**Background**

Dam operators, fish farms, harbour authorities and survey crews need to inspect walls, nets and pipes under water and bring back a little of the bed for analysis. They work from small boats and quaysides, often with one person handling the gear. They need a hand-carried, tethered underwater inspection vehicle with a camera, lights, a grabber and a removable sediment sampler.

**Goals**

- Work down to 200 m in fresh or sea water.
- Run 8 hours at light duty on one charge.
- Travel ahead, astern, straight up and straight down, and turn on the spot.
- Carry 0.3 kg, weighed in water, in the grabber.
- Take at least 0.5 litre of soft mud in one bite. The jaws shut within 5 s and can be turned to line up with an object.
- Let the pilot see ahead, straight up, and the sampler at work.
- When the link is lost, all drives stop, and the empty vehicle rises slowly.

**Constraints**

- Volume: 400 a year.
- Mass: at most 10.5 kg in air, sampler fitted.
- Size: it travels with the sampler fitted, jaws shut, in a space 500 mm long, 360 mm wide and 440 mm high, the tether stowed apart.
- The tether is given: 5 mm thick, two wires, for signals and wake-up only. The vehicle carries its own energy.
- Loads: 150 N upward on one carrying handle; 250 N of tether pull in use; 900 N straight out where the tether enters the hull.
- It meets salt, silt and knocks, and is rinsed after each dive. Trim must be adjustable between fresh and sea water.
- The maker machines, cuts sheet, assembles and pressure-tests. Suppliers offer castings, forgings, mouldings, rubber, extrusions, spinnings, gears, springs, circuit boards, printing and coatings.

# The design

**Going up and down on two thrusters**

Two hundred metres means 20 bar, or 2 MPa, on everything dry. Steering needs two thrusters side by side; the question is vertical travel. A third thruster needs another 83 mm duct through the hull, just where the camera wants to turn. A ballast tank needs a pump that works against 20 bar. I turn the hull instead: a heavy frame hangs inside on a crosswise axle, and a motor turns the hull against it until the thrusters point up or down. That drive stays dry and needs no seal.

The pendulum's moment decides whether this works. Two steel keels of 230 g at 90 mm give 0.41 N m, two 390 g battery packs at 51 mm give 0.39, and the steel cradles give 0.23. Boards above the axle take a little back, so I estimate 0.97 N m, against about 0.5 N m of hull and grabber. A worm gear motor of 0.5 N m drives through 18 and 90 teeth: 2.5 N m before losses, rated at 2.3, at 36 degrees a second. The worm holds the angle without a brake.

The payload sets the floats. With the hull upright, 0.3 kg hangs 195 mm below the axle and asks for 0.57 N m. With a 2 mm fin, two trim plates and only the float under the drum, hull and grabber would ask for 0.43 more. That's 1.0 N m, more than the pendulum has, and the nose would lift only about 59 degrees. So two foam floats of 80 cm³ each sit low, beside the grabber's tube, and take off 0.17. A 4 mm fin and a third trim plate hold them down from the top of the hull and take off another 0.16, which leaves 0.67 N m.

**A ball with a clear waist**

A window dome at the nose would look ahead only. I put a clear drum between two side shells and turn the camera on the pendulum's own axle, from 150 degrees down to 120 up. The drum is cast acrylic, 226 outside and 202 inside. At 2 MPa its inner wall bears 2 × 2 × 113² / (113² − 101²) = 20 MPa, about a fifth of what acrylic takes in compression. The four ties are 0.5 mm shorter than the gap between the shells, so the drum carries the water's end load.

The shells are sand-cast A356 aluminium, milled at seats and threads. Each has a dry room in its pod and a hollow under its duct, which cores can form but a straight-drawn die cannot. One casting serves both sides; only the machining differs. I estimate 100 to 115 MPa in the dome's knuckle and at the edges of the openings inside, and 130 MPa in the notch at the pod's end, against 165 MPa at yield with T6 treatment. That notch is the shells' weakest place.

The hull shortens by an estimated 1.5 mm at depth. The 12 mm axle tube therefore has a wave spring at one end, and a cross pin in a slot carries the pitch torque.

**Thrust without a shaft seal**

A shaft seal would run at 4,000 rpm with silt on one side and 20 bar across it. I use a magnetic coupling through a closed acetal cup. Its 1.5 mm wall bears about 16 MPa, and, unlike metal, it has no eddy currents to heat it. Each motor gives 0.25 N m, about 105 W; the coupling slips at 0.3. The propeller runs on plain bushes on a fixed pin, with 0.1 mm of play. The handed propellers are moulded in glass-filled nylon, because their twisted blades repeat exactly from a mould. I expect 20 to 25 N from each.

**Grabber and sampler**

The grabber has its own sealed tube under the hull, so a worn seal there doesn't flood the batteries. The tube is an extrusion with its rails and ribs drawn in. At the caps' seats its sealed wall is 1.7 mm thick and bears 2 × 30 / 1.7 = 35 MPa.

Roll uses a 0.5 N m gear motor and 18 to 50 teeth: rated 1.3 N m at 15 rpm. The payload hangs 40 mm off the axis and asks for 0.12 N m; O-ring drag at depth takes an unknown share of the rest. Water pushes the 16 mm sleeve in with 400 N and the jaws can add 400 N, so a thrust bearing rated at 1.9 kN stands behind it.

An M8 screw pulls the jaws' rod with 280 N, and holds when the power stops. The stroke is 7.7 mm at 1.8 mm/s. At 10 mm of lever and 77 mm of reach, each cup closes with about 17 N. Water on the 8 mm rod adds 100 N when shutting and takes it away when opening. The cups are spun from stainless steel, 75 across, 72 deep and 0.5 thick, and hold about 0.6 litre together.

**Camera, wires and bought parts**

The camera motor is rated at 0.18 N m on the axis. Camera and lamp, 38 g at about 85 mm, ask for 0.03; arms and lead add a little. Two sheet aluminium arms carry both and spread the lamp's heat.

I buy motors, bearings, magnets, sensors, sockets and battery packs. The two 9.6 V, 6 Ah packs hold 115 Wh. Each shell's wires cross to the pendulum in a flat spiral of two turns, which winds and unwinds over the 290 degrees of pitch. The tether passes a clamp on the rear frame before it enters a potted fitting. Only the modem's contact holds the main switch, so a cut tether stops every drive.

Salt makes me put zinc anodes on both shells and the jaw head. The handles and the fin are painted stainless steel.

**Putting it together**

Thrusters, lamps and ports go into the shells first. Both cheeks are loaded with batteries, motors and boards, and joined on the axle. I plug in the left loom, lower the pendulum into the left shell, add drum and ties, plug in the right loom and close the hull. A vacuum through the vent plug's port tests the hull's seals. The grabber, rear frame, handles and fin go on last. Opening the hull again takes the rear frame, the grabber's saddle screws, the fin with its trim plates and four tie screws on one side. Jaw pins come out from outside.

**Check against the brief**

- 200 m: to be tested; the pod notch has a factor of only 1.27 to yield. Before release I must work it out again with the thinnest wall and the porosity that a casting may have, and thicken the notch if it falls short.
- 8 hours: to be tested. Electronics 4 W, dimmed lamps 3.5 W and depth holding 5 W make 12.5 W, or 9 hours before losses. Full thrust lasts under half an hour.
- Travel: to be tested, empty and loaded. With 0.3 kg aboard, the pendulum's 0.97 N m stand against 0.67, so the hull can stand upright, with the pendulum 137 degrees aft of the 155 it can reach. With both cups full of sand, beyond its rating, the nose lifts only about 19 degrees, and the vehicle climbs on a slant.
- Payload 0.3 kg: it asks for 0.3 × 9.81 = 2.9 N of the 40 to 50 N that I expect from both thrusters; to be tested in water.
- Sample: the cups hold 0.6 litre; how well they fill in one bite is to be tested. Closing: met, 7.7 / 1.8 = 4.3 s of the 5 allowed. Jaw roll: to be tested at depth; the pilot sets it by eye.
- View: met ahead, up and to the cups: the camera turns past 90 degrees up, and the shut cups' middle lies 44 degrees below the nose. The float hides what lies more than 52 degrees below the nose, so looking straight down means pitching the hull.
- Lost link: a cut tether stops the drives; stopping on lost signals alone is the controller's task, to be tested. Rising is to be tested: I expect 9.28 kg against 9.33 litres displaced, but at 200 m the water squeezes the hull by about as much as this margin. For deep dives two trim plates therefore come off, 47 g in water, and shorter fin screws go in. A vehicle that used its whole 10.5 kg mass budget would sink.
- Mass: met, about 9.3 kg, or 9.5 with the trim plates for the sea, against 10.5. Size: met, about 443 × 325 × 397 mm with the sensor pod's lead, within 500 × 360 × 440.
- Trim: three steel plates in fresh water and about nine more, on longer screws, in the sea; to be tested in a tank. The extra plates and the other screw lengths aren't in the model yet.
- Salt, silt and knocks: not shown; anodes, flooded bushes and the pods' rubber bumpers need trials in salt water and silt, with rinsing, and knock tests.
- Handle, 150 N: to be tested; the screw hole leaves 5.5 mm of the 10 mm strap.
- Tether, 250 N: to be tested, both plate and grip. The cross plate bends to about 93 MPa, half its yield, and the clamp, which sits 12 mm above the rails' line, twists it as well.
- Tether entry, 900 N: 24 MPa in the fitting's stud; the resin bond is to be tested.
- Volume: 400 a year suits the castings, mouldings and turned parts.

One fault stays open: the cups hang 40 mm lower than the foot, so with the sampler fitted the vehicle's nose rests on them. A deck stand must carry the nose, or the load on the 0.5 mm cups and the wrist must be worked out.

design.py (build123d, millimetres) builds the pieces and their assembly, and ends with product, the parts list, where each made piece names the folder of its shop programs. Its other words: bodies: what moves as one, the first standing still; joins: how the copies of a body hold; joints: a tree, each at 0 in the pose drawn; flexible: thin and springy; stops: copies that meet at the end of a range; loops: pins that close a linkage; couples: gears, screws, belts and cables; cables: drawn only; order: each copy with the way it comes from, and how far; show: about six seconds of the product at work; in_place: wound, tied or threaded where it sits; yearly: how many are made in a year; spec: the ratings, loads, sizes and flows of such a product; drives: what moves each axis; tools: tool points with their payload; balances: it walks, flies, swims or balances. Part 1 of 4:

FILE: design.py
"""Tethered underwater inspection vehicle with a ball hull, two thrusters, a pendulum pitch drive, a grabber and a sediment sampler.

The nose points to -x, the left side to -y. Stations along x, and heights named _Z, count from the hull's centre.
"""

import functools
import math

from build123d import *


# Side shells: local Z runs outward from the joint face, X aft
HALF_GAP = 38
RIM_R, KNUCKLE_R, KNUCKLE_Z = 116, 47, -2
DOME_H = 76  # the crown, behind the motor can: high enough to float the pendulum
ROOM_R, ROOM_KNUCKLE_R, ROOM_H, CEILING_H = 110, 50, 72.5, 65  # the dome's inside: thickest in the knuckle and round the pod's end, for 20 bar
OPENING_R, FLANGE_H, FLANGE_SLOPE, PAD_R, PAD_H, DRAFT = 101, 7, 0.35, 100, 31, 2  # seal flange, and the pads behind lamp, rail screws, tether fitting and vent
BLEND_R, NOSE_R, DUCT_LIP_R = 8, 3, 3.5
LUG_X, LUG_Y, LUG_T, LUG_R = 63, 117, 10, 7
TIE_X, TIE_Y, TIE_D, TIE_HEAD_D, TIE_HEAD_SEAT = 55, 106, 8, 10, 7.5
TIE_L = 2 * HALF_GAP - 0.5  # short of the gap, so that the drum bears the water's load
LUG_SCREW_X = 49
THRUSTER_Y = 121
AXIS_H = THRUSTER_Y - HALF_GAP
POD_FRONT, POD_REAR = -105, -13
SCALLOP_D, SCALLOP_FLARE, SCALLOP_END = 55, 46, 72  # the motor can lies in it, and it opens into the duct
SCALLOP_WALLS = (14, 7)  # at the pod's end, and where it flares
POD_ROWS = [(-107, 62, 15), (-100, 81, 18), (-88, 95, 21), (-71, 104, 24), (-51, 108, 26), (-30, 110, 27), (-9, 110, 27)]  # x, height, nose radius
ROOM_FRONT, ROOM_REAR = -93, -26  # the dry room in the pod
ROOM_ROWS = [(-95, 81, 15.5), (-85, 92, 18), (-71, 100, 20.3), (-55, 103.7, 22), (-39, 105.6, 23), (-23, 106.5, 23.5)]
ROOM_NOSE_H, ROOM_NOSE_D, ROOM_NOSE_L = 63, 26, 7  # it reaches further forward beside the lamp's thread
HATCH_X, HATCH_L, HATCH_W = -69, 50, 33  # the dome goes on under the pod but for this opening
DUCT_FRONT, DUCT_REAR, DUCT_D, DUCT_BORE, DUCT_FLARE = 77, 108, 83, 73, 7
HOLLOW_FRONT, HOLLOW_REAR, HOLLOW_W, HOLLOW_FROM, HOLLOW_R = 80, 104, 88, 22, 42  # cored out under the duct
HOLLOW_HATCH, HOLLOW_RIM = (22, 34, 10), (16, 56, 45)  # its opening in the dome
PORT_BOSS_X, PORT_BOSS_D, PORT_H = 127, 42, 19
TETHER_H, TETHER_Z = 22, -37
TETHER_PAD = (20, 22, 32)  # in the hollow, round the threads of tether fitting and vent
RAIL_Y, RAIL_Z, RAIL_W, RAIL_H, RAIL_SEAT, RAIL_END = 63, 31, 12, 16, 109, 169
SENSOR_PORT_Z = 11
LAMP_H, LAMP_D, LAMP_AF, LAMP_SEAT_D = 39, 28, 26, 36
LAMP_THREAD, LAMP_BOSS_D, LAMP_BOSS_END = 12, 18, -92  # the battery's cradle swings past the boss
HUB_D, HUB_H, HUB_LEAD, HUB_CLIP_Y, AXLE_SPRING = 28, 38, 1, 10, 4.5  # axle boss; the spring's room takes up the 1.5 that the hull shortens at depth
DOG_D, DOG_L, DOG_SLOT, DOG_DEEP, DOG_LEAD = 4, 20, 4.1, 7, 0.8  # the axle's cross pin and its slot in the left boss
PORT_RING_MORE, PORT_RING_DEEP = 4.2, 1.15  # seat of a 1.5 O-ring round a port's neck
ANODE_AF, ANODE_L, ANODE_STUD, ANODE_TAPPED, ANODE_AT = 10, 12, 6, 7.2, (121, 14)  # zinc anodes with an M4 stud; a shell's stands on its joint face, behind the drum
CAN_THREAD, CAN_SEAT_D, CAN_SEAT_DEEP, CAN_FACE_D, CAN_FACE_L = 36, 41.5, 1.5, 50, 3.5

# Window drum and its face seals
DRUM_OD, DRUM_ID, DRUM_SEAT, DRUM_PLAY = 226, 202, 3, 0.4
MAIN_RING, MAIN_CORD, MAIN_GROOVE_W, MAIN_GROOVE_DEEP = 210, 3, 4, 2.3

# Floats under the drum and beside the grabber, and trim plates on the fin's foot
FLOAT_W, FLOAT_GAP, FLOAT_WALL, FLOAT_REAR, FLOAT_R = 74, 0.5, 5, 97, 3  # clear of the shells when they close in at depth
FLOAT_DENSITY = 240  # kg/m3: rigid closed-cell polyurethane with its own skin, for 20 bar
FLOAT_VIEW = 52  # degrees under the nose, down to which the camera sees past it to the cups
SIDE_FLOAT, SIDE_FLOAT_Y = (80, 22, 48), 43  # between the saddle's screws, and low, so that the pendulum can stand the hull upright with its payload
TRIM_T, TRIM_PLATES = 2, 3  # so many in fresh water

# Handles, fin and bumpers
STRAP_W, STRAP_T, HANDLE_END, HANDLE_FOOT = 10, 3, 61, 16
HANDLE_BEND_R, HANDLE_ANGLE, HANDLE_SHOULDER_R, HANDLE_CROWN_ANGLE = 6, 65, 24, 20
FIN_T, FIN_W, FIN_TOP_W, FIN_FOOT, FIN_L, FIN_ANGLE, FIN_CORNER = 4, 98, 84, 18, 50, 52, 5  # thick, as ballast over the side floats
BUMPER_ROWS = [(-25, 109, 0, 2, 3), (-34, 109, 3, 4, 6), (-51, 107, 8, 4, 8), (-71, 103, 19, 5, 10), (-87, 94, 38, 5, 11), (-95, 86, 50, 4, 9), (-99, 80, 58, 2, 5)]  # x, height, heading, half thickness, half width
BUMPER_RIBS, BUMPER_RIB_R = (-32, 0, 32), 1.1  # degrees round its section

# Thrusters: local Z runs aft
CAN_D, CAN_L, CAN_FLOOR, CAN_NECK, CAN_NECK_BORE = 52, 38, 3, 13, 30
STATOR_D, STATOR_L, STATOR_AT, STATOR_BORE, END_WINDING = 38, 18, 8, 24, 3.5
ROTOR_D, ROTOR_BORE, ROTOR_L = 23.2, 10, 20
WIRE_HOLE_D, WIRE_HOLE_PCD = 2.5, 27.4  # one for each phase, under the end winding and outside the rotor
HOOK_HOLE_D, HOOK_HOLE_DEEP, HOOK_HOLE_AT = 4, 3, 7  # for a hook spanner
CUP_FLANGE, CUP_SPIGOT, CUP_OD, CUP_ID, CUP_DEEP, CUP_END, CUP_TIP = 3, 6, 22, 19, 21, 24, 35.5  # sealed cup of the magnetic coupling
MAGNET_AT, MAGNET_L, INNER_MAGNET_D, OUTER_MAGNET_ID, OUTER_MAGNET_D = 4, 16, 18, 23.5, 29
BELL_D, BELL_L, BELL_CONE, BELL_PRESS, HUB_TUBE_D, HUB_L, PROP_SEAT, PROP_PLAY = 33, 17, 36, 0.09, 14, 74, 57, 0.05
BELL_LIP, BELL_LIP_D, BELL_LEAD = 1.2, 28.3, 0.7  # snaps over the outer magnet's edge
MAGNET_LUG_W, MAGNET_LUG_L, MAGNET_LUG_SPAN, MAGNET_LUG_PLAY = 4, 2, 28, 0.2  # two notches in the bell's floor, for the outer magnet's lugs
PIN_D, PIN_PLAY, PIN_STUD, PIN_COLLAR, PIN_COLLAR_D, PIN_FLATS, HUB_PLAY = 5, 0.1, 10, 1.2, 10, 8, 0.3  # play of a flooded bearing, with room for silt
HUB_BUSH_AT = CUP_TIP + PIN_COLLAR + HUB_PLAY + 1 - MAGNET_AT  # bush flanges and thrust washer are 1 thick
PIN_CLIP_AT = MAGNET_AT + HUB_L + 2 + HUB_PLAY - CUP_TIP
PIN_L = PIN_CLIP_AT + 2.8
GUARD_SKIRT, GUARD_L, GUARD_TIP_D, GUARD_WALL, GUARD_PCD, GUARD_SEAT = 6, 38, 20, 2, 47, 3
PROP_PITCH, PROP_HUB_D, PROP_L, PROP_BORE, PROP_FLAT, PROP_LEAD, BLADES = 50, 17, 14, 12, 5.2, 0.8, 3
BLADE_ROWS = [(6.5, 4, 3), (13, 8.5, 2.6), (19, 11.5, 2.2), (25, 12, 1.9), (30, 9.5, 1.6), (33, 4, 1.2)]  # radius, half width, thickness
DUCT_ID, DUCT_RING_L, DUCT_PCD, DUCT_SEAT, DUCT_NOTCH = 69, 7, 77.5, 3, 5.2

# Fittings aft
CHARGE_D, CHARGE_BODY_L, CHARGE_CAP_L = 41, 11, 37
CHARGE_PIN_D, CHARGE_PIN_DEEP, CHARGE_PIN_PCD = 3, 4, 25  # for a face spanner, under the cap
FLUTES, FLUTE_D, FLUTE_DEEP, FLUTE_L = 8, 8, 1.8, 14
FITTING_COLLAR, FITTING_HEX, FITTING_AF, FITTING_BARREL, FITTING_L, TETHER_D = 6, 20, 19, 48, 68, 5
POTTING_D, POTTING_L = 7, 34  # room for the resin that seals and holds the tether
POTTING_SHORT = 5  # of the stud's end, so that the tether's lead turns aside in the bore, before the pendulum's path
CROSS_T, POD_Z, SENSOR_POD_D, POD_BASE_L, POD_COVER_L, POD_PORT_Z, POD_PCD = 4, 23, 52, 12, 36, 10, 43
POD_FLOOR, COMPASS_SIZE, COMPASS_HOLES = 11, (30, 9, 5), 22
CLIP_AT = 25
CLAMP_Y, CLAMP_Z, CLAMP_D, CLAMP_L, CLAMP_LUG_D = 42, 43, 22, 34, 24
CLAMP_BORE, CLAMP_GAP, CLAMP_COLLAR, CLAMP_STUD, CLAMP_STUD_L = 5.2, 4, 4, 14, 13  # squeezes the tether by a fifth
BELL_MOUTH_R, BELL_MOUTH_ANGLE, BELL_MOUTH_L = 3 * TETHER_D, 36, 4.2  # the vehicle hangs 24 degrees off the clamp's axis
KEEPER_W, KEEPER_L, KEEPER_T, KEEPER_HOLES = 22, 29, 3, (12, 16)

AXLE_D, AXLE_BORE, AXLE_HALF, AXLE_FLAT, AXLE_FLAT_FROM = 12, 9, 83.5, 5.5, 31
CHEEK_Y, CHEEK_T, CHEEK_EDGE, CHEEK_NECK, CHEEK_LEG = 22.5, 2.5, 5, 21, 40  # the camera swings between the cheeks, and all else lies outside them
SWING_R, BEARING_FLANGE = 97.5, (23, 1.1)
SPACER_R, SPACER_ANGLES, CLIP_POST_L = 86, (33, -3), 35  # the cheeks are joined aft, where the camera doesn't go
KEEL_W, KEEL_TOP, KEEL_SCREW_X, KEEL_SCREW_Z = 88, -85, 13, -90.5
PACK_X, PACK_Y, PACK_H, PACK_STRAP_Z, PACK_STRAP_W, PACK_STRAP_T = 93, 36, 68, -41, 12, 1.5
PACK_PLAY, PACK_STOP_X, PACK_STOP_L = 0.5, 30, 20  # a pack is shut in by cheek, keel, cradle and two pillars over it
KEEL_L = PACK_Y + PACK_PLAY
CRADLE_T = (3, 5)  # left and right: they are ballast too, and the thicker one levels the vehicle against the pitch motor
CRADLE_R, CRADLE_BAND, CRADLE_TAB, CRADLE_LEG, CRADLE_SCREWS = 96, (-82, -56), 80, 33, [(-12, -89.5), (12, -89.5)]
PITCH_MODULE, PITCH_TEETH, PITCH_PINION_TEETH, PITCH_FACE, PITCH_RANGE = 1, 90, 18, 8, (-155, 135)
PITCH_CENTRES, PITCH_MOTOR_ANGLE = PITCH_MODULE * (PITCH_TEETH + PITCH_PINION_TEETH) / 2, 24  # above the nose
WHEEL_PIN_D, WHEEL_PIN_L = 3, 24
STOP_R, STOP_D, STOP_L, STOP_DEEP, OVERRUN = 32, 5, 10, 4.6, 2  # hard stops, so many degrees past the ranges
WORM_HOLES = [(x, y) for x in (-25, 8) for y in (-9, 9)]  # of the 46 x 32 worm gear motor
POT_EARS, POT_EAR_T, POT_ANGLE, PILLAR_STUD = 24, 2, -30, 4
BOARD_W, BOARD_H, BOARD_Z, BOARD_HOLES, BOARD_LIFT = 100, 56, 46, (92, 48), 6
BOARD_PLUGS = {"battery": (-44.5, 3), "left power": (-35, -22), "right power": (-22, -22), "signal": (-10, -23.5), "leak": (-0.5, -23.5), "angle": (7.5, -23.5), "camera": (19.5, -23.5), "tilt": (34.5, -23.5),
               "grabber": (45, -12.5), "sensors": (45.5, 1.2), "left lamp": (45.5, 11), "right lamp": (45.5, 17), "modem": (33, 23.5), "charge": (19.5, 22.4), "pitch": (-45.5, 16)}
WINDOW_AT, WINDOW_D, WINDOW_BORE = (72, 26.5), 26, 22  # for the leads, and its grommet's bore
MODEM_AT, MODEM_SIZE, MODEM_HOLES = (12, 41), (64, 46), (56, 38)
DRIVER_AT, DRIVER_SIZE, DRIVER_HOLES = (49, 2), (48, 18), 55
LOOM_D, LOOM_CLIP_REACH, LOOM_TURNS, CLIP_TAB = 8, 11.5, 2, 2

TILT_MODULE, TILT_TEETH, TILT_PINION_TEETH, TILT_FACE, TILT_RANGE = 0.5, 90, 20, 6, (-150, 120)
TILT_CENTRES, TILT_MOTOR_HOLES = TILT_MODULE * (TILT_TEETH + TILT_PINION_TEETH) / 2, 9
TILT_STOP_R, TILT_STOP_D, TILT_STOP_L, TILT_STOP_DEEP = 17, 3, 8, 4
CAMERA_HUB, CAMERA_SPIGOT, CAMERA_FLANGE, CAMERA_PCD = (-10, 20.3), 26, 42, 34
ARM_T, ARM_REACH, ARM_HEAD, ARM_FLANGE, ARM_WING_R, ARM_EYE, ARM_LEAD_HOLE = 1.5, 71, 56, 18, 58, (-28, 9), (7, 11)
CAMERA_SIZE, CAMERA_HOLES, CAMERA_POST, LAMP_POST, LAMP_HOLES = 38, 28, 4.6, 14, (26, 47)
LENS_D, LENS_AT = 16, 23.5  # the lens's barrel and its front, from the arms
HOOD_GRIP, HOOD_REACH, HOOD_THROAT, HOOD_MOUTH, HOOD_WALL, HOOD_STRETCH = 5.5, 4.7, 13, 19, 1.7, 0.2  # ends 1.2 short of the drum, which closes in by 0.7 at depth

# Grabber: local Z runs aft
GRABBER_Z = -155
TUBE_FRONT, TUBE_L, TUBE_D = -82, 178, 60
TUBE_ID, TUBE_SEAT, TUBE_FLOOR, TUBE_SEAT_L, CAP_SCREW_AT = 56, 56.6, 23, 17, 5
TUBE_LOBES, TUBE_FLOOR_W, CAP_SCREW_SEAT, TUBE_RING_AT = 53, 8, 29.8, 11.8  # inner ribs keep the screw holes blind
TUBE_RELIEF, TUBE_RELIEF_L, TUBE_LEAD = 57.6, 7.5, 2  # the O-rings pass the screw holes unsqueezed
TUBE_RAIL_Y, TUBE_RAIL_W, TUBE_TOP, TUBE_KEEL, TUBE_KEEL_W, TUBE_RIBS, TUBE_RIB_R = 12.5, 9, 35, 31.5, 18, (28, 38, 48), 1.5
CAP_TAPPED, FOOT_TAPPED = 7.8, 4.8
SADDLE_T, SADDLE_SCREW_X = 3, 30
FRONT_FLANGE, FRONT_D, FRONT_CAP_L, CAP_SPIGOT = 6, 60, 31, 16
CAP_POCKET_R, CAP_POCKET_W, CAP_POCKET_ARC, CAP_POCKET_FLOOR, CAP_BOSS_D = 19.5, 10, 24, -1, 45.6
TAIL_L, TAIL_R, TAIL_GLAND_AT, TAIL_GLAND_SEAT = 35, 22, 10, 28.5
TAIL_BORE, TAIL_FLAT, TAIL_FLOOR, PENETRATOR_STUD = 44, 17, 12, 17
FOOT_DROP, TRIM_AT = 192, 9
FOOT_L, FOOT_T, FOOT_FLAT, FOOT_RISE, FOOT_UP, FOOT_DOWN, FOOT_SCREW_X = 130, 2, 11, 13, 35, 30, (-45, 0, 45)
HEAD_D, HEAD_L, HEAD_NECK_D, HEAD_FLAT, HEAD_FLAT_L = 40, 49, 30, 9, 22
SLEEVE_D, SLEEVE_LAND, SLEEVE_SEAT_D, SLEEVE_STEP, ROD_D = 16, 16.1, 14, 33.5, 8
SLEEVE_PLAY, SLEEVE_LEAD_D, SLEEVE_LEAD_ANGLE = 0.12, 15, 20  # in flooded bushes; the lead-in is smaller than the O-rings' bore
SLEEVE_RINGS, SLEEVE_GROOVE_D, SLEEVE_GROOVE_W = (7.75, 11.25), 18.4, 2  # in the front cap, between its bushes
COAT = 0.03  # what hard anodising adds to a diameter; the holes of head and jaws are reamed so much over size
HEAD_ANODE_AT, HEAD_ANODE_SEAT, HEAD_ANODE_FLAT = -20, 19, 18  # on a flat under the head
WRIST_BEARING = (12, 21, 5)  # takes the water's push and the jaws' pull, 820 N together
HEAD_BORE, ROD_LEAD, HEAD_WINDOW, HEAD_WINDOW_R = 12, 1.2, (18.6, 14.6), 3.5  # lead-in for the rod's O-rings, and the window over the lever pins
ROLL_MODULE, ROLL_TEETH, ROLL_PINION_TEETH, ROLL_FACE, ROLL_WHEEL_L = 0.5, 50, 18, 6, 11
JOURNAL_D, JOURNAL_L, PINION_NECK_D, PINION_NECK_L, PINION_BORE, PINION_GRIP = 6, 7.5, 6.4, 11.5, 3.5, 8  # the roll pinion runs in the front cap
ROLL_CENTRES = ROLL_MODULE * (ROLL_TEETH + ROLL_PINION_TEETH) / 2
CARRIER_D, CARRIER_FLAT, CARRIER_Y, CARRIER_T, ROLL_PLATE_T, FRONT_POST, GUIDE_D, GUIDE_L, BLOCK_L, REAR_POST = 51, 22.4, 20.5, 3, 4, 20, 6, 57, 12, 12
NUT_D, NUT_L, NUT_AT, NUT_GRIP, LEAD, LEAD_L, LEAD_COLLAR = 13, 28, -13, 9, 1.25, 29, 14  # M8 lead screw
NUT_ARM = 10
JAW_MOTOR_D, JAW_MOTOR_L = 22, 53.7
CONNECTOR_AT, CONNECTOR_SIZE, CONNECTOR_WALL, CONNECTOR_NOSE, CONNECTOR_GRIP = 99, (8.5, 10, 17), 1, 6, 8  # the motors' socket, whose mouth stands out of the tube, and its plug

# Jaws and sampler
PIVOT_X, PIVOT_Y, JAW_T, JAW_BOSS_R = -128, 15, 8, 5
JAW_OPEN, JAW_FULL = 33, 45
JAW_ELBOW, JAW_OFFSET, JAW_TIP, CUP_AT = 30, 20, 90, 77
LEVER, LINK_L, LINK_T, LINK_R, LINK_Y, TONGUE_T, JAW_SLOT, JAW_SLOT_END = 10, 12, 2, 3.5, 5, 4, 8.2, 10
PIVOT_D, PIVOT_PLAY, PIVOT_HEAD, LEVER_PIN_D, LEVER_PIN_HEAD, ROD_PLAY = 4, 0.05, (6, 1.5), 3, (5.5, 1.2), 0.05
CROSS_W, BUTTON_AT, BUTTON_L, NECK_D, NECK_L = 18, 4, 3, 4.5, 3
SAMPLER_D, SAMPLER_DEEP, SAMPLER_T, SAMPLER_R, SAMPLER_SEAT, SAMPLER_SCREW = 75, 72, 0.5, 8, 1.5, 7
SAMPLER_RIM_R = 0.2
NUT_PLATE = (24, 8, 6)
LIP_T, LIP_SEAT, LIP_OUT = 1.5, 6, 4  # rubber lip in the left cup, which enters the right one
SAMPLER_R_OUT = SAMPLER_D / 2
SAMPLER_DROP = JAW_T / 2 - SAMPLER_SEAT + SAMPLER_R_OUT  # of a cup's axis under the jaws' plane
CENTRE_Z = SAMPLER_R_OUT + SAMPLER_DROP - GRABBER_Z  # the cups hang lower than the foot, and just touch the bed

CLIP_W = 1.1  # DIN 471 and 472 grooves
PITCHES = {1.6: 0.35, 2: 0.4, 2.5: 0.45, 3: 0.5, 4: 0.7, 5: 0.8, 6: 1, 8: 1.25}  # ISO 261
UP, DOWN = (Align.CENTER, Align.CENTER, Align.MIN), (Align.CENTER, Align.CENTER, Align.MAX)


def sin(degrees):
    return math.sin(math.radians(degrees))


def cos(degrees):
    return math.cos(math.radians(degrees))


def tan(degrees):
    return math.tan(math.radians(degrees))


def on_circle(diameter, count, first=0):
    return [(diameter / 2 * cos(first + 360 * k / count), diameter / 2 * sin(first + 360 * k / count)) for k in range(count)]


def corners(width, height, at=(0, 0)):
    return [(at[0] + i * width / 2, at[1] + j * height / 2) for i in (-1, 1) for j in (-1, 1)]


def frame(origin, z_dir, x_dir=None):
    return Plane(origin=origin, z_dir=z_dir, x_dir=x_dir).location


def profile(*points):
    """Half section of a turned piece from corners (diameter, z); a third number is a chamfer or, if negative, a radius."""
    with BuildSketch() as half:
        with BuildLine():
            Polyline([(p[0] / 2, p[1]) for p in points], close=True)
        make_face()
        for d, z, size in (p for p in points if len(p) == 3):
            corner = half.vertices().sort_by_distance((d / 2, z, 0))[0]
            chamfer(corner, size) if size > 0 else fillet(corner, -size)
    return Plane.XZ * half.sketch


def groove(d, root, start, end):
    return [(d, start), (root, start), (root, end), (d, end)]


def ring_groove(d, bore, cord, at, way=1):
    """Groove on diameter d for an O-ring that seals in the bore, squeezed by about a fifth."""
    deep, wide = {1.5: (1.15, 2), 2: (1.55, 2.65)}[cord]
    return groove(d, bore - 2 * deep, at - way * wide / 2, at + way * wide / 2)


def stud(d, pitch, shoulder, tip, collar=0):
    """A male thread from its shoulder to its tip, with its relief; collar: a plain neck for an O-ring."""
    way, root = math.copysign(1, tip - shoulder), d - round(1.5 * pitch, 1)
    start = shoulder + way * collar
    end = start + way * (1.1 if pitch < 0.75 else 2 if pitch < 1.4 else 2.5)
    return [(d, shoulder), (d, start)][: 2 * bool(collar)] + [(root, start), (root, end), (d, end), (d, tip, round(0.75 * pitch, 1))]


def drilled(d, depth):
    return depth + 3 * PITCHES[d]


@functools.cache
def tapped(d, depth):
    """A blind coarse thread that goes down from z = 0, with its tap drill's run-out and point."""
    core, end = d - PITCHES[d], drilled(d, depth)
    with BuildPart() as hole:
        revolve(profile((0, 1), (d, 1), (d, -depth), (core, -depth), (core, -end), (0, -end - core / 2 * tan(31))), Axis.Z)
    return hole.part


@functools.cache
def sunk(d, depth):
    """Clearance hole and countersink for an ISO 10642 screw, down from z = 0."""
    clear, head = round(1.125 * d, 1), 2.24 * d
    with BuildPart() as hole:
        revolve(profile((0, 1), (head, 1), (head, 0), (clear, (clear - head) / 2), (clear, -depth), (0, -depth)), Axis.Z)
    return hole.part


def teeth(module, count):
    """Involute spur teeth, 20 degrees, with a tooth on +X and a tenth of the module as backlash."""
    pitch_r = module * count / 2
    base, root, tip = pitch_r * cos(20), pitch_r - 1.25 * module, pitch_r + module
    involute = lambda r: math.sqrt(max(r / base, 1) ** 2 - 1) - math.acos(min(base / r, 1))
    half = lambda r: (math.pi / 2 - 0.1) / count + involute(pitch_r) - involute(r)
    radii = root, (root + tip) / 2, tip
    flanks = [[(r * math.cos(a := 2 * math.pi * k / count + side * half(r)), r * math.sin(a)) for r in radii[::-side]] for k in range(count) for side in (-1, 1)]
    edges = [e for flank, after in zip(flanks, flanks[1:] + flanks[:1]) for e in (Edge.make_three_point_arc(*flank), Edge.make_line(flank[-1], after[0]))]
    return Face(Wire(edges))


def d_shape(d, flat):
    """A round with one flat, which lies that far from the centre on +X."""
    with BuildSketch() as shape:
        Circle(d / 2)
        with Locations((flat + d / 2, 0)):
            Rectangle(d, d, mode=Mode.SUBTRACT)
    return shape.sketch


# ---------------------------------------------------------------- hull

DUCT_SCREWS = on_circle(DUCT_PCD, 3, 90)
STOCK = 2  # machining stock of the shell casting, whose parting lies this far under the joint face
CAST_REAR, CAST_BOSS_X, CAST_POD_REAR = DUCT_REAR + 3.5, PORT_BOSS_X + 2.5, POD_REAR + 3.5  # drafted faces, at the parting
CAST_BORE = DUCT_BORE - 2 * STOCK


def aft(x, y, z):
    return frame((x, y, z), (1, 0, 0), (0, 1, 0))


def arch(x, top, r, flare=DRAFT, foot=-6):
    """Section across X: a round nose of radius r at that height, on flanks that open toward the parting."""
    y, z = r * cos(flare), top - r + r * sin(flare)
    wide = y + (z - foot) * tan(flare)
    return Wire([Edge.make_line((x, wide, foot), (x, y, z)), Edge.make_three_point_arc((x, y, z), (x, 0, top), (x, -y, z)),
                 Edge.make_line((x, -y, z), (x, -wide, foot)), Edge.make_line((x, -wide, foot), (x, wide, foot))])


def between(front, rear, draft=1):
    """All that lies between two drafted end faces, given at the parting."""
    with BuildPart() as slab:
        with BuildSketch(Plane.XZ):
            with BuildLine():
                Polyline((front, -STOCK), (rear, -STOCK), (rear - 140 * tan(draft), 138), (front + 140 * tan(draft), 138), close=True)
            make_face()
        extrude(amount=60, both=True)
    return slab.part


def vault(front, rear, top, r, flare=DRAFT):
    return Solid.extrude(Face(arch(front - 1, top, r, flare)), (rear - front + 2, 0, 0)) & between(front, rear)


def dome(radius, r, height):
    """Half section of a dome: a knuckle of radius r, and the crown."""
    a, h = radius - r, height - KNUCKLE_Z
    crown = (a * a + h * h - r * r) / (2 * (h - r))
    turn = math.degrees(math.asin(a / (crown - r)))
    rim, blend, top = (radius, KNUCKLE_Z), (a + r * sin(turn), KNUCKLE_Z + r * cos(turn)), (0, height)
    with BuildSketch() as half:
        with BuildLine():
            RadiusArc(rim, blend, -r)
            RadiusArc(blend, top, -crown)
            Polyline(top, (0, KNUCKLE_Z), rim)
        make_face()
    return half.sketch


@functools.cache
def pod_skin():
    return Solid.make_loft([arch(*row) for row in POD_ROWS])


def nosed(solid, radius, end=0, above=0):
    return solid.solid().fillet(radius, [edge for edge in solid.faces().sort_by(Axis.X)[end].edges() if edge.center().Z > above])


def about_thruster(*points):
    """Turned about the thruster's axis, from corners (diameter, x)."""
    with BuildPart() as turned:
        revolve(profile((0, points[0][1]), *points, (0, points[-1][1])), Axis.Z)
    return aft(0, 0, AXIS_H) * turned.part


@functools.cache
def shell_room():
    """The dry inside of a shell: the dome's, less flange, ceiling, pads and axle boss; the pod's; and the hollow under the duct."""
    with BuildSketch() as half:
        add(dome(ROOM_R, ROOM_KNUCKLE_R, ROOM_H))
        Polygon((OPENING_R, -STOCK), (RIM_R, -STOCK), (RIM_R, FLANGE_H + FLANGE_SLOPE * (RIM_R - OPENING_R)), (OPENING_R - 0.3, FLANGE_H), align=None, mode=Mode.SUBTRACT)
        fillet(half.vertices().sort_by(Axis.X)[-1], NOSE_R)
        with Locations((0, CEILING_H)):
            Rectangle(2 * RIM_R, DOME_H, align=(Align.CENTER, Align.MIN), mode=Mode.SUBTRACT)
    with BuildPart() as hollow:
        with BuildSketch(Plane.YZ.offset(HOLLOW_FRONT)) as section:
            with Locations((0, HOLLOW_FROM)):
                Trapezoid(HOLLOW_W, AXIS_H - HOLLOW_FROM, 90 - DUCT_FLARE, align=(Align.CENTER, Align.MIN))
            with Locations((0, AXIS_H)):
                Circle(HOLLOW_R, mode=Mode.SUBTRACT)
            fillet(section.vertices().group_by(Axis.Y)[-1], NOSE_R)
        extrude(amount=HOLLOW_REAR - HOLLOW_FRONT)
    with BuildPart() as floor:
        revolve(Plane.XZ * dome(RIM_R, KNUCKLE_R, DOME_H), Axis.Z)
        with Locations((HOLLOW_FRONT - 1, 0, 0)):
            Box(*HOLLOW_RIM, align=(Align.MIN, Align.CENTER, Align.MIN))
        with Locations(*[(DUCT_REAR, side * TETHER_Z, 0) for side in (-1, 1)]):
            Box(*TETHER_PAD, align=(Align.MAX, Align.CENTER, Align.MIN))
        with BuildSketch():
            with Locations((HATCH_X, 0)):
                SlotOverall(HATCH_L, HATCH_W)
            with Locations(((HOLLOW_FRONT + HOLLOW_REAR) / 2, 0)):
                RectangleRounded(*HOLLOW_HATCH)
        extrude(amount=DOME_H, mode=Mode.SUBTRACT)
    root, under = (SCALLOP_D + 2 * wall for wall in SCALLOP_WALLS)
    with BuildPart() as room:
        revolve(Plane.XZ * half.sketch, Axis.Z)
        add(about_thruster((2 * (AXIS_H - CEILING_H) - 2, ROOM_REAR - 8), (root, POD_REAR - 4), (under, SCALLOP_FLARE - 10), (2 * HOLLOW_R + 1, SCALLOP_END - 4), (2 * HOLLOW_R + 1, DUCT_REAR)), mode=Mode.SUBTRACT)
        with Locations((0, 0, HUB_H - STOCK)):
            Cone(HUB_D / 2, HUB_D / 2 + 2, DOME_H - HUB_H, align=UP, mode=Mode.SUBTRACT)
        add(nosed(nosed(hollow.part, NOSE_R - 1, above=HOLLOW_FROM + 1), NOSE_R - 1, -1, HOLLOW_FROM + 1) - floor.part)
        pad = profile((2 * OPENING_R - 0.6, FLANGE_H), (2 * RIM_R, FLANGE_H), (2 * RIM_R, PAD_H), (2 * PAD_R, PAD_H))
        for heading, half in ((-20, 7), (20, 7), (180, 11)):
            revolve(Rot(0, 0, heading - half) * pad, Axis.Z, 2 * half, mode=Mode.SUBTRACT)
        add(nosed(nosed(Solid.make_loft([arch(*row) for row in ROOM_ROWS]) & between(ROOM_FRONT - 1, ROOM_REAR + 1, 1.5), NOSE_R), NOSE_R, -1) - floor.part)
        nose = frame((ROOM_FRONT, 0, ROOM_NOSE_H), (-1, 0, 0))
        revolve(nose * profile((0, -NOSE_R), (ROOM_NOSE_D, -NOSE_R), (ROOM_NOSE_D - 2, ROOM_NOSE_L, -NOSE_R), (0, ROOM_NOSE_L)), nose.z_axis)
        with Locations(aft(LAMP_BOSS_END, 0, LAMP_H)):
            Cylinder(LAMP_BOSS_D / 2, LAMP_BOSS_END - POD_FRONT, align=DOWN, mode=Mode.SUBTRACT)
    return room.part


@functools.cache
def shell_blank():
    """The outside of the casting."""
    pod = nosed(pod_skin() & between(POD_FRONT - 1.5, CAST_POD_REAR), NOSE_R)
    duct = nosed(vault(DUCT_FRONT - 2, CAST_REAR, AXIS_H + DUCT_D / 2, DUCT_D / 2, DUCT_FLARE), DUCT_LIP_R)
    with BuildPart() as blank:
        revolve(Plane.XZ * dome(RIM_R, KNUCKLE_R, DOME_H), Axis.Z)
        seam = lambda: [edge for edge in blank.edges(Select.NEW) if edge.center().Z > 0 and edge.center().X < DUCT_REAR - 3]
        with BuildSketch(Plane.XY.offset(-STOCK)):
            RectangleRounded(2 * LUG_X + 0.8, 2 * (LUG_Y + STOCK), LUG_R)
        extrude(amount=LUG_T + STOCK, taper=DRAFT)
        fillet(seam(), NOSE_R)
        for fairing in (pod, duct):
            add(fairing)
            fillet(seam(), BLEND_R)
        add(about_thruster((SCALLOP_D, POD_REAR), (SCALLOP_D, SCALLOP_FLARE), (CAST_BORE, SCALLOP_END)) - between(POD_FRONT, CAST_POD_REAR), mode=Mode.SUBTRACT)
        add(vault(DUCT_REAR - 10, CAST_BOSS_X, PORT_H + PORT_BOSS_D / 2, PORT_BOSS_D / 2))
        fillet([edge for edge in blank.edges(Select.NEW) if edge.center().Z > 0], NOSE_R - 1)
    return blank.part


@functools.cache
def shell_casting():
    """One casting serves both sides."""
    with BuildPart() as casting:
        add(shell_blank())
        add(shell_room(), mode=Mode.SUBTRACT)
        add(about_thruster((CAST_BORE, SCALLOP_END), (CAST_BORE, CAST_REAR)), mode=Mode.SUBTRACT)
    return casting.part


def shell_ports(up):
    """(x, y, z, thread, pitch, depth) of the ports aft; up is 1 on the left shell and -1 on the right, whose local Y points down."""
    if up > 0:
        return [(PORT_BOSS_X, 0, PORT_H, 20, 1.5, 27), (DUCT_REAR, TETHER_Z, TETHER_H, 12, 1.5, 22)]
    return [(PORT_BOSS_X, SENSOR_PORT_Z, PORT_H, 12, 1.5, 27), (PORT_BOSS_X, -SENSOR_PORT_Z, PORT_H, 12, 1.5, 27), (DUCT_REAR, -TETHER_Z, TETHER_H, 10, 1, 22)]


def axle_seat(up):
    """The axle bears on the right seat's floor; its spring lies in the left one, which is open upward when the hull is built."""
    return AXLE_HALF - HALF_GAP - HUB_H + AXLE_SPRING * (up > 0)


def anode_seat(up):
    return frame((ANODE_AT[0], -up * ANODE_AT[1], 0), (0, 0, -1), (0, 1, 0))


def shell(up):
    with BuildPart() as part:
        add(shell_casting())
        Box(300, 300, STOCK + 1, align=DOWN, mode=Mode.SUBTRACT)  # joint face
        with Locations((0, LUG_Y + 2, 0), (0, -LUG_Y - 2, 0)):
            Box(2 * LUG_X + 10, 4, 2 * LUG_T + 2, mode=Mode.SUBTRACT)  # lug edges
        inner, outer, floor = MAIN_RING + MAIN_CORD - MAIN_GROOVE_W, MAIN_RING + MAIN_CORD + MAIN_GROOVE_W, DRUM_SEAT + MAIN_GROOVE_DEEP
        revolve(profile((DRUM_ID - 10, 0), (DRUM_OD + DRUM_PLAY + 1, 0), (DRUM_OD + DRUM_PLAY, 0.5), (DRUM_OD + DRUM_PLAY, DRUM_SEAT), (outer, DRUM_SEAT), (outer, floor), (inner, floor), (inner, DRUM_SEAT), (DRUM_ID - 10, DRUM_SEAT)), Axis.Z, mode=Mode.SUBTRACT)
        with Locations((0, 0, HUB_H)):
            Cylinder(HUB_D / 2 + 2, STOCK + 1, align=DOWN, mode=Mode.SUBTRACT)
            Cylinder(AXLE_D / 2, axle_seat(up), align=UP, mode=Mode.SUBTRACT)
            Cone(AXLE_D / 2 + HUB_LEAD, AXLE_D / 2, HUB_LEAD, align=UP, mode=Mode.SUBTRACT)
        with Locations(frame((0, up * HUB_CLIP_Y, HUB_H), (0, 0, -1))):
            add(tapped(4, 6), mode=Mode.SUBTRACT)  # for the loom's clip
        with Locations(anode_seat(up)):
            add(tapped(4, ANODE_TAPPED), mode=Mode.SUBTRACT)
        if up > 0:
            with BuildSketch(Plane.YZ):
                side = [(DOG_SLOT / 2 + DOG_LEAD + 1, HUB_H - 1), (DOG_SLOT / 2, HUB_H + DOG_LEAD), (DOG_SLOT / 2, HUB_H + DOG_DEEP)]
                Polygon(*side, *[(-y, z) for y, z in side[::-1]], align=None)
            extrude(amount=HUB_D / 2 + 2, mode=Mode.SUBTRACT)
        with Locations(*[(x, y, TIE_HEAD_SEAT) for x, y in corners(2 * TIE_X, 2 * TIE_Y)]):
            Cylinder(2.75, 2 * LUG_T, mode=Mode.SUBTRACT)
            Cylinder(TIE_HEAD_D / 2, LUG_T, align=UP, mode=Mode.SUBTRACT)
        with Locations(*[frame((x, y, LUG_T / 2), (0, y, 0)) for x, y in corners(2 * LUG_SCREW_X, 2 * LUG_Y)]):
            add(tapped(4, 8.5), mode=Mode.SUBTRACT)
        with Locations(aft(POD_REAR, 0, AXIS_H)):
            Cylinder(CAN_FACE_D / 2, 5, align=UP, mode=Mode.SUBTRACT)  # the motor can's seat
            Cylinder(CAN_SEAT_D / 2, 2 * CAN_SEAT_DEEP, mode=Mode.SUBTRACT)
            Cylinder(CAN_THREAD / 2, CAN_NECK + 4, align=DOWN, mode=Mode.SUBTRACT)
        with Locations(aft(DUCT_REAR, 0, AXIS_H)):
            Cylinder(DUCT_BORE / 2, DUCT_REAR - DUCT_FRONT + 3, align=DOWN, mode=Mode.SUBTRACT)
            Cylinder(DUCT_D / 2 + 1, 5, align=UP, mode=Mode.SUBTRACT)
            with Locations(*DUCT_SCREWS):
                add(tapped(2.5, 7), mode=Mode.SUBTRACT)
        with Locations(aft(PORT_BOSS_X, 0, PORT_H)):
            Box(PORT_BOSS_D + 6, PORT_BOSS_D + 4, 4, align=UP, mode=Mode.SUBTRACT)
        with Locations(aft(DUCT_REAR, up * TETHER_Z, TETHER_H)):
            Cylinder(11, 10, align=UP, mode=Mode.SUBTRACT)
        with Locations(aft(RAIL_SEAT, up * RAIL_Z, RAIL_Y - HALF_GAP)):
            Cylinder(9.5, 15, align=UP, mode=Mode.SUBTRACT)
            add(tapped(5, 7.2), mode=Mode.SUBTRACT)
        for x, y, z, d, pitch, deep in shell_ports(up):
            with Locations(aft(x, y, z)):
                Cylinder((d + PORT_RING_MORE) / 2, 2 * PORT_RING_DEEP, mode=Mode.SUBTRACT)
                Cylinder(d / 2, deep, align=DOWN, mode=Mode.SUBTRACT)
        with Locations(frame((POD_FRONT + 1, 0, LAMP_H), (-1, 0, 0))):
            Cylinder(LAMP_SEAT_D / 2, 14, align=UP, mode=Mode.SUBTRACT)
            Cylinder((LAMP_THREAD + PORT_RING_MORE) / 2, 2 * PORT_RING_DEEP, mode=Mode.SUBTRACT)
            Cylinder(LAMP_THREAD / 2, 16, align=DOWN, mode=Mode.SUBTRACT)
    return part.part


def make_left_shell():
    return shell(1)


def make_right_shell():
    return shell(-1)


def make_window_drum():
    half = HALF_GAP + DRUM_SEAT
    with BuildPart() as drum:
        revolve(profile((DRUM_ID, -half, 0.5), (DRUM_OD, -half, 0.8), (DRUM_OD, half, 0.8), (DRUM_ID, half, 0.5)), Axis.Z)
    return drum.part


def make_tie():
    with BuildPart() as tie:
        revolve(profile((0, -TIE_L / 2), (TIE_D, -TIE_L / 2, 0.3), (TIE_D, TIE_L / 2, 0.3), (0, TIE_L / 2)), Axis.Z)
        with Locations(*[frame((0, 0, end * TIE_L / 2), (0, 0, end)) for end in (-1, 1)]):
            add(tapped(5, 10), mode=Mode.SUBTRACT)
    return tie.part


HANDLE_CROWN_R = (HANDLE_END - HANDLE_FOOT - (HANDLE_BEND_R + HANDLE_SHOULDER_R) * sin(HANDLE_ANGLE)) / sin(HANDLE_CROWN_ANGLE) + HANDLE_SHOULDER_R
HANDLE_RISE = [(HANDLE_ANGLE, HANDLE_BEND_R), (HANDLE_CROWN_ANGLE - HANDLE_ANGLE, HANDLE_SHOULDER_R)]
HANDLE_BENDS = [*HANDLE_RISE, (-2 * HANDLE_CROWN_ANGLE, HANDLE_CROWN_R), *HANDLE_RISE[::-1]]  # angle, radius of the centre line


def make_handle():
    with BuildPart() as handle:
        extrude(Plane.XZ * folded(STRAP_T, (-HANDLE_END, 0), [HANDLE_FOOT, *[(angle, r - STRAP_T / 2) for angle, r in HANDLE_BENDS], HANDLE_FOOT]), amount=STRAP_W / 2, both=True)
        with Locations((-LUG_SCREW_X, 0), (LUG_SCREW_X, 0)):
            Cylinder(2.25, 3 * STRAP_T, mode=Mode.SUBTRACT)
    return handle.part


def folded(t, start, legs):
    """Section of a bent sheet whose underside begins at start, heading +X: straights, and (angle, inner radius) bends, up if positive."""
    with BuildSketch() as section:
        with BuildLine():
            for side in (0, t):
                at, heading = Vector(start[0], start[1] + side), Vector(1, 0)
                for leg in legs:
                    edge = JernArc(at, heading, leg[1] + (t - side if leg[0] > 0 else side), leg[0]) if isinstance(leg, tuple) else Line(at, at + heading * leg)
                    at, heading = edge @ 1, edge % 1
                if not side:
                    under = at
            Line(under, at)
            Line(start, (start[0], start[1] + t))
        make_face()
    return section.sketch


FIN_SCREWS = [(LUG_SCREW_X - LUG_X, side * (HALF_GAP + LUG_T / 2)) for side in (-1, 1)]


def fin_blade():
    with BuildSketch() as outline:
        Polygon((0, -FIN_W / 2), (FIN_L, -FIN_TOP_W / 2), (FIN_L, FIN_TOP_W / 2), (0, FIN_W / 2), align=None)
        fillet(outline.vertices().group_by(Axis.X)[-1], FIN_CORNER)
    return outline.sketch


def make_fin():
    root = Plane((2 * FIN_T * sin(FIN_ANGLE), 0, 2 * FIN_T * (1 - cos(FIN_ANGLE))), x_dir=(cos(FIN_ANGLE), 0, sin(FIN_ANGLE)), z_dir=(-sin(FIN_ANGLE), 0, cos(FIN_ANGLE)))
    with BuildPart() as fin:
        extrude(Plane.XZ * folded(FIN_T, (-FIN_FOOT, 0), [FIN_FOOT, (FIN_ANGLE, FIN_T)]), amount=FIN_W / 2, both=True)
        extrude(root * fin_blade(), amount=FIN_T, dir=root.z_dir)
        with Locations(*FIN_SCREWS):
            Cylinder(2.25, 3 * FIN_T, mode=Mode.SUBTRACT)
    return fin.part


def make_trim_plate():
    """As large as the fin's foot, and held by its screws; the middle hole is for a trim screw on the foot."""
    with BuildPart() as plate:
        with BuildSketch():
            with Locations((-FIN_FOOT / 2, 0)):
                RectangleRounded(FIN_FOOT, FIN_W, 1)
            with Locations(*FIN_SCREWS, (-FIN_FOOT / 2, 0)):
                Circle(2.25, mode=Mode.SUBTRACT)
        extrude(amount=TRIM_T)
    return plate.part


def make_float():
    """It carries the grabber's weight. It lies on the saddle and dips into its window, and two notches pass the lower ties; the origin is on the drum's axis."""
    hollow, notch = DRUM_OD / 2 + FLOAT_GAP, TIE_D / 2 + FLOAT_GAP
    mouth = notch + 2 * TIE_D * tan(DRAFT)
    with BuildPart() as block:
        with BuildSketch(Plane.XZ):
            Circle(hollow + FLOAT_WALL)
            with Locations((0, -LUG_Y)):
                Rectangle(DRUM_OD, FLOAT_WALL, align=(Align.CENTER, Align.MAX), mode=Mode.INTERSECT)
            Polygon((0, 0), (-LUG_Y / tan(FLOAT_VIEW), -LUG_Y), (FLOAT_REAR, -LUG_Y), (FLOAT_REAR - LUG_Y * tan(DRAFT / 2), 0), align=None)
            Circle(hollow, mode=Mode.SUBTRACT)
            with Locations((-TIE_X, -TIE_Y), (TIE_X, -TIE_Y)):
                Polygon((-notch, 0), (notch, 0), (mouth, 2 * TIE_D), (-mouth, 2 * TIE_D), align=None, mode=Mode.SUBTRACT)
                Circle(notch, mode=Mode.SUBTRACT)
        extrude(amount=FLOAT_W / 2, both=True)
        fillet([edge for edge in block.edges().filter_by(Axis.Y) if abs(edge.center().X) > TIE_X + TIE_D or edge.center().Z > 1 - TIE_Y], FLOAT_R)
        with BuildSketch(Plane.XY.offset(-LUG_Y)):
            Rectangle(2 * DRUM_OD, FLOAT_W)
        extrude(amount=LUG_Y, both=True, taper=DRAFT / 2, mode=Mode.INTERSECT)
    return block.part


def make_side_float():
    """One on each side of the grabber's tube; z = 0 lies under the saddle, and Z runs down."""
    with BuildPart() as block:
        with BuildSketch():
            RectangleRounded(*SIDE_FLOAT[:2], FLOAT_R)
        extrude(amount=SIDE_FLOAT[2], taper=DRAFT / 2)
    return block.part


def bumper_strand(rows, section):
    """A loft along the bumper; section gives a wire from a row's half thickness and half width."""
    return Solid.make_loft([frame((x, 0, z), (cos(heading), 0, sin(heading)), (0, 1, 0)) * section(thick, wide) for x, z, heading, thick, wide in rows])


def make_bumper():
    with BuildPart() as bumper:
        add(bumper_strand(BUMPER_ROWS, lambda thick, wide: Wire.make_ellipse(wide, thick)))
        for angle in BUMPER_RIBS:
            add(bumper_strand(BUMPER_ROWS[1:-1], lambda thick, wide: Pos((wide - 0.4) * sin(angle), (thick - 0.4) * cos(angle)) * Rot(0, 0, -90) * Wire.make_circle(BUMPER_RIB_R)))
        add(pod_skin(), mode=Mode.SUBTRACT)
    return bumper.part


LAMP_BODY, LAMP_L, LAMP_GLASS, LAMP_GROOVE, BEZEL_THREAD = 4, 12, (22, 3), (16, 20), 8.4
BEZEL_CLAMP, BEZEL_LIP, BEZEL_OPENING, BEZEL_PIN_D, BEZEL_PIN_PCD = LAMP_L - LAMP_BODY + LAMP_GLASS[1], 2, 18, 2, 23  # pin holes for a face spanner


def lamp_barrel_blank():
    with BuildPart() as blank:
        revolve(profile(*stud(LAMP_THREAD, 1.5, 0, -11, 1)[::-1], (LAMP_D, 0, 0.3), (LAMP_D, LAMP_BODY), *stud(24, 1, LAMP_BODY, LAMP_L), (14, LAMP_L), (14, 6), (4, 6), (4, -11)), Axis.Z)
    return blank.part


def make_lamp_barrel():
    """The glass bears on both walls of the O-ring's groove; the inner one takes the water's push on the ring."""
    inner, outer = LAMP_GROOVE
    with BuildPart() as barrel:
        add(lamp_barrel_blank())
        revolve(profile((inner, LAMP_L - PORT_RING_DEEP), (outer, LAMP_L - PORT_RING_DEEP), (outer, LAMP_L), (inner, LAMP_L)), Axis.Z, mode=Mode.SUBTRACT)
        with BuildSketch():
            Circle(LAMP_D / 2 + 2)
            RegularPolygon(LAMP_AF / 2, 6, major_radius=False, mode=Mode.SUBTRACT)
        extrude(amount=LAMP_BODY, mode=Mode.SUBTRACT)
    return barrel.part


def make_lamp_bezel():
    """Its lip meets the glass 0.2 before its rim would meet the barrel."""
    top, recess = BEZEL_CLAMP + BEZEL_LIP, LAMP_GLASS[0] + 0.3
    with BuildPart() as bezel:
        revolve(profile((24, 0.2), (LAMP_D, 0.2, 0.3), (LAMP_D, top, 1), (BEZEL_OPENING, top, 0.8), (BEZEL_OPENING, BEZEL_CLAMP), (recess, BEZEL_CLAMP), (recess, BEZEL_CLAMP - 1),
                        (23, BEZEL_CLAMP - 1), (23, BEZEL_THREAD), (24, BEZEL_THREAD)), Axis.Z)
        with Locations(*[(x, y, top) for x, y in on_circle(BEZEL_PIN_PCD, 2)]):
            Cylinder(BEZEL_PIN_D / 2, BEZEL_LIP - 0.5, align=DOWN, mode=Mode.SUBTRACT)
    return bezel.part


def make_charge_port():
    with BuildPart() as body:
        end = CHARGE_BODY_L + 16
        revolve(profile(*stud(20, 1.5, 0, -14, 1)[::-1], (CHARGE_D, 0, 0.5), (CHARGE_D, CHARGE_BODY_L, 0.6), (33.9, CHARGE_BODY_L), *ring_groove(33.9, 34, 1.5, CHARGE_BODY_L + 3), (33.9, CHARGE_BODY_L + 6, 0.4),
                        *stud(32, 1.5, CHARGE_BODY_L + 6, end), (12 + PORT_RING_MORE, end), (12 + PORT_RING_MORE, end - PORT_RING_DEEP), (12, end - PORT_RING_DEEP), (12, end - 13), (10.5, end - 13), (10.5, -14)), Axis.Z)
        with Locations(*[(x, y, end) for x, y in on_circle(CHARGE_PIN_PCD, 2, 90)]):
            Cylinder(CHARGE_PIN_D / 2, CHARGE_PIN_DEEP, align=DOWN, mode=Mode.SUBTRACT)
    return body.part


def screw_cover(od, land, thread, length, floor, radius):
    """A closed cover that screws over a spigot with an O-ring; its mouth is at z = 0."""
    with BuildPart() as cover:
        revolve(profile((land, 0, 0.6), (od, 0, 0.6), (od, length, -radius), (0, length), (0, length - floor), (thread - 1.6, length - floor), (thread - 1.6, 19), (thread, 19), (thread, 7), (land, 7)), Axis.Z)
    return cover.part


FLUTE_PLACES = on_circle(CHARGE_D + FLUTE_D - 2 * FLUTE_DEEP, FLUTES)


def make_charge_cap():
    with BuildPart() as cap:
        add(screw_cover(CHARGE_D, 34, 32, CHARGE_CAP_L, 4, 3))
        with Locations(*[(x, y, CHARGE_CAP_L) for x, y in FLUTE_PLACES]):
            Cylinder(FLUTE_D / 2, FLUTE_L, align=DOWN, mode=Mode.SUBTRACT)
    return cap.part

def make_tether_fitting():
    with BuildPart() as fitting:
        revolve(profile(*stud(12, 1.5, 0, -12, 1)[::-1], (18, 0, 0.3), (18, FITTING_COLLAR), (22, FITTING_COLLAR, 1.5), (22, FITTING_HEX, 1.5), (14, FITTING_HEX), (14, FITTING_BARREL, 1),
                        (11, FITTING_BARREL), (8, FITTING_L), (TETHER_D + 0.5, FITTING_L), (TETHER_D + 0.5, POTTING_L), (POTTING_D, POTTING_L), (POTTING_D, -12)), Axis.Z)
        with BuildSketch(Plane.XY.offset(FITTING_COLLAR)):
            Circle(12)
            RegularPolygon(FITTING_AF / 2, 6, major_radius=False, mode=Mode.SUBTRACT)
        extrude(amount=FITTING_HEX - FITTING_COLLAR, mode=Mode.SUBTRACT)
    return fitting.part


RAIL_L, RAIL_CORNER = RAIL_END - RAIL_SEAT, 3


def make_rail():
    with BuildPart() as rail:
        with BuildSketch():
            RectangleRounded(RAIL_W, RAIL_H, RAIL_CORNER)
            Circle(2.75, mode=Mode.SUBTRACT)
        extrude(amount=RAIL_L)
        with Locations(frame((0, RAIL_H / 2, CLIP_AT), (0, 1, 0))):
            Cylinder(2, RAIL_H / 2, align=DOWN, mode=Mode.SUBTRACT)  # M4, for the tether clip
    return rail.part


CLAMP_AT = (CLAMP_Y, CLAMP_Z - POD_Z)


def make_cross_plate():
    with BuildPart() as plate:
        with BuildSketch() as flat:
            Circle(SENSOR_POD_D / 2 + 1)
            with Locations((0, RAIL_Z - POD_Z)):
                SlotCenterToCenter(2 * RAIL_Y, RAIL_H)
            fillet([v for v in flat.vertices() if abs(math.hypot(v.X, v.Y) - SENSOR_POD_D / 2 - 1) < 0.01], 4)
            with Locations(CLAMP_AT):
                Circle(CLAMP_LUG_D / 2)
                Circle(CLAMP_STUD / 2 + 0.15, mode=Mode.SUBTRACT)
            SlotCenterToCenter(2 * POD_PORT_Z, 20, rotation=90, mode=Mode.SUBTRACT)
            with Locations((-RAIL_Y, RAIL_Z - POD_Z), (RAIL_Y, RAIL_Z - POD_Z)):
                Circle(2.75, mode=Mode.SUBTRACT)
            with Locations(*on_circle(POD_PCD, 2)):
                Circle(2.25, mode=Mode.SUBTRACT)
        extrude(amount=CROSS_T)
    return plate.part


CLAMP_FLAT, KEEPER_AT = CLAMP_GAP - CLAMP_BORE / 2, -(CLAMP_L + CLAMP_COLLAR) / 2
KEEPER_SCREWS = corners(*KEEPER_HOLES, (0, KEEPER_AT))


def tether_clamp_blank():
    mouth = CLAMP_BORE + 2 * BELL_MOUTH_L * tan(BELL_MOUTH_ANGLE)
    with BuildPart() as blank:
        revolve(profile((CLAMP_BORE, -CLAMP_L, 1), (CLAMP_D, -CLAMP_L, 1), (CLAMP_D, 0, 0.3), *stud(CLAMP_STUD, 1, 0, CLAMP_STUD_L), (mouth, CLAMP_STUD_L, -0.5), (CLAMP_BORE, CLAMP_STUD_L - BELL_MOUTH_L, -BELL_MOUTH_R)), Axis.Z)
    return blank.part


def make_tether_clamp():
    """The tether leaves it aft through a bell mouth; its shoulder, z = 0, takes the pull into the cross plate."""
    with BuildPart() as clamp:
        add(tether_clamp_blank())
        with Locations((0, CLAMP_FLAT + CLAMP_D / 2, -CLAMP_COLLAR)):
            Box(CLAMP_D, CLAMP_D, CLAMP_L, align=DOWN, mode=Mode.SUBTRACT)  # the keeper's bed
        with Locations(*[frame((x, 0, z), (0, 1, 0)) for x, z in KEEPER_SCREWS]):
            Cylinder(1.5, CLAMP_D, mode=Mode.SUBTRACT)
    return clamp.part


def make_clamp_keeper():
    with BuildPart() as keeper:
        with BuildSketch():
            RectangleRounded(KEEPER_W, KEEPER_L, 3)
            with Locations(*corners(*KEEPER_HOLES)):
                Circle(1.7, mode=Mode.SUBTRACT)
        extrude(amount=KEEPER_T)
    return keeper.part


def make_pod_base():
    """Local Z runs forward from the cross plate."""
    end = POD_BASE_L + 16
    with BuildPart() as base:
        revolve(profile((0, 0), (SENSOR_POD_D, 0, 1.5), (SENSOR_POD_D, POD_BASE_L, 0.6), (43.9, POD_BASE_L), *ring_groove(43.9, 44, 1.5, POD_BASE_L + 3), (43.9, POD_BASE_L + 6, 0.4),
                        *stud(42, 1.5, POD_BASE_L + 6, end), (32, end), (32, POD_FLOOR), (0, POD_FLOOR)), Axis.Z)
        with Locations(*[(x, y, POD_FLOOR) for x, y in on_circle(COMPASS_HOLES, 2)]):
            add(tapped(3, 6), mode=Mode.SUBTRACT)
        with Locations(*[frame((x, y, 0), (0, 0, -1)) for x, y in on_circle(POD_PCD, 2)]):
            add(tapped(4, 8), mode=Mode.SUBTRACT)
        with Locations((0, POD_PORT_Z), (0, -POD_PORT_Z)):
            Cylinder((10 + PORT_RING_MORE) / 2, 2 * PORT_RING_DEEP, mode=Mode.SUBTRACT)
            Cylinder(5, POD_FLOOR, align=UP, mode=Mode.SUBTRACT)
    return base.part


def make_pod_cover():
    return screw_cover(SENSOR_POD_D, 44, 42, POD_COVER_L, 6, 4)


# ---------------------------------------------------------------- thrusters


WIRE_HOLES = on_circle(WIRE_HOLE_PCD, 3, 90)
HOOK_HOLES = [frame((x, y, HOOK_HOLE_AT), (x, y, 0)) for x, y in on_circle(CAN_D, 3, 30)]


def make_motor_can():
    with BuildPart() as can:
        revolve(profile(*stud(CAN_THREAD, 1.5, 0, -CAN_NECK, 1.4)[::-1], (CAN_FACE_D - 0.5, 0, 0.3), (CAN_FACE_D - 0.5, CAN_FACE_L), (CAN_D, CAN_FACE_L, 0.3), (CAN_D, CAN_L, 0.3), (STATOR_D, CAN_L, 0.6), (STATOR_D, STATOR_AT), (STATOR_D - 1.5, STATOR_AT), (STATOR_D - 1.5, CAN_FLOOR),
                        (13, CAN_FLOOR, 0.3), (13, CAN_FLOOR - 5), (11, CAN_FLOOR - 5), (11, CAN_FLOOR - 7), (CAN_NECK_BORE, CAN_FLOOR - 7), (CAN_NECK_BORE, -CAN_NECK)), Axis.Z)
        with Locations(*WIRE_HOLES):
            Cylinder(WIRE_HOLE_D / 2, 9, mode=Mode.SUBTRACT)
        with Locations(*HOOK_HOLES):
            Cylinder(HOOK_HOLE_D / 2, 2 * HOOK_HOLE_DEEP, mode=Mode.SUBTRACT)
        with Locations(*[(x, y, CAN_L) for x, y in on_circle(GUARD_PCD, 4)]):
            add(tapped(2.5, 7), mode=Mode.SUBTRACT)
    return can.part


def make_motor_shaft():
    """z = 0 is the can's seat on the pod."""
    rotor, bearing = STATOR_AT - 1, CAN_L - CUP_SPIGOT
    with BuildPart() as shaft:
        revolve(profile((0, CAN_FLOOR - 5), (6, CAN_FLOOR - 5, 0.3), (6, CAN_FLOOR), (7.8, CAN_FLOOR), (7.8, rotor - 2), (12, rotor - 2, 0.3), (12, rotor), (ROTOR_BORE - 0.03, rotor), (ROTOR_BORE - 0.03, bearing, 0.3),
                        (8, bearing), (8, CAN_L + MAGNET_AT + MAGNET_L, 0.4), (0, CAN_L + MAGNET_AT + MAGNET_L)), Axis.Z)
    return shaft.part


PIN_TAPPED, PIN_DRILLED = PIN_STUD + 1.2, PIN_STUD + 2.4


def make_coupling_cup():
    """z = 0 lies on the can's end."""
    with BuildPart() as cup:
        revolve(profile((22, -CUP_SPIGOT, 0.3), (STATOR_D - 0.1, -CUP_SPIGOT, 0.5), *ring_groove(STATOR_D - 0.1, STATOR_D, 1.5, -CUP_SPIGOT / 2), (STATOR_D - 0.1, 0), (CAN_D, 0, 0.3), (CAN_D, CUP_FLANGE, 0.3),
                        (CUP_OD + 4, CUP_FLANGE), (CUP_OD + 4, CUP_FLANGE + 0.4), (CUP_OD, CUP_FLANGE + 0.4), (CUP_OD, CUP_END, 0.5), (10, CUP_END), (10, CUP_TIP, 0.3), (5, CUP_TIP), (5, CUP_TIP - PIN_TAPPED), (4.2, CUP_TIP - PIN_TAPPED), (4.2, CUP_TIP - PIN_DRILLED), (0, CUP_TIP - PIN_DRILLED),
                        (0, CUP_DEEP), (CUP_ID, CUP_DEEP), (CUP_ID, 7.2 - CUP_SPIGOT), (22, 7.2 - CUP_SPIGOT)), Axis.Z)
        with Locations(*on_circle(GUARD_PCD, 4)):
            Cylinder(1.35, 3 * CUP_FLANGE, mode=Mode.SUBTRACT)
    return cup.part


def make_propeller_pin():
    d = PIN_D - PIN_PLAY
    with BuildPart() as pin:
        revolve(profile((0, -PIN_STUD), *stud(5, 0.8, 0, -PIN_STUD)[::-1], (PIN_COLLAR_D, 0), (PIN_COLLAR_D, PIN_COLLAR), (d, PIN_COLLAR), *groove(d, 4, PIN_CLIP_AT, PIN_CLIP_AT + 0.8), (d, PIN_L, 0.4), (0, PIN_L)), Axis.Z)
        with Locations(*[(side * (PIN_FLATS / 2 + 1), 0) for side in (-1, 1)]):
            Box(2, PIN_COLLAR_D, PIN_COLLAR, align=UP, mode=Mode.SUBTRACT)  # for the spanner
    return pin.part
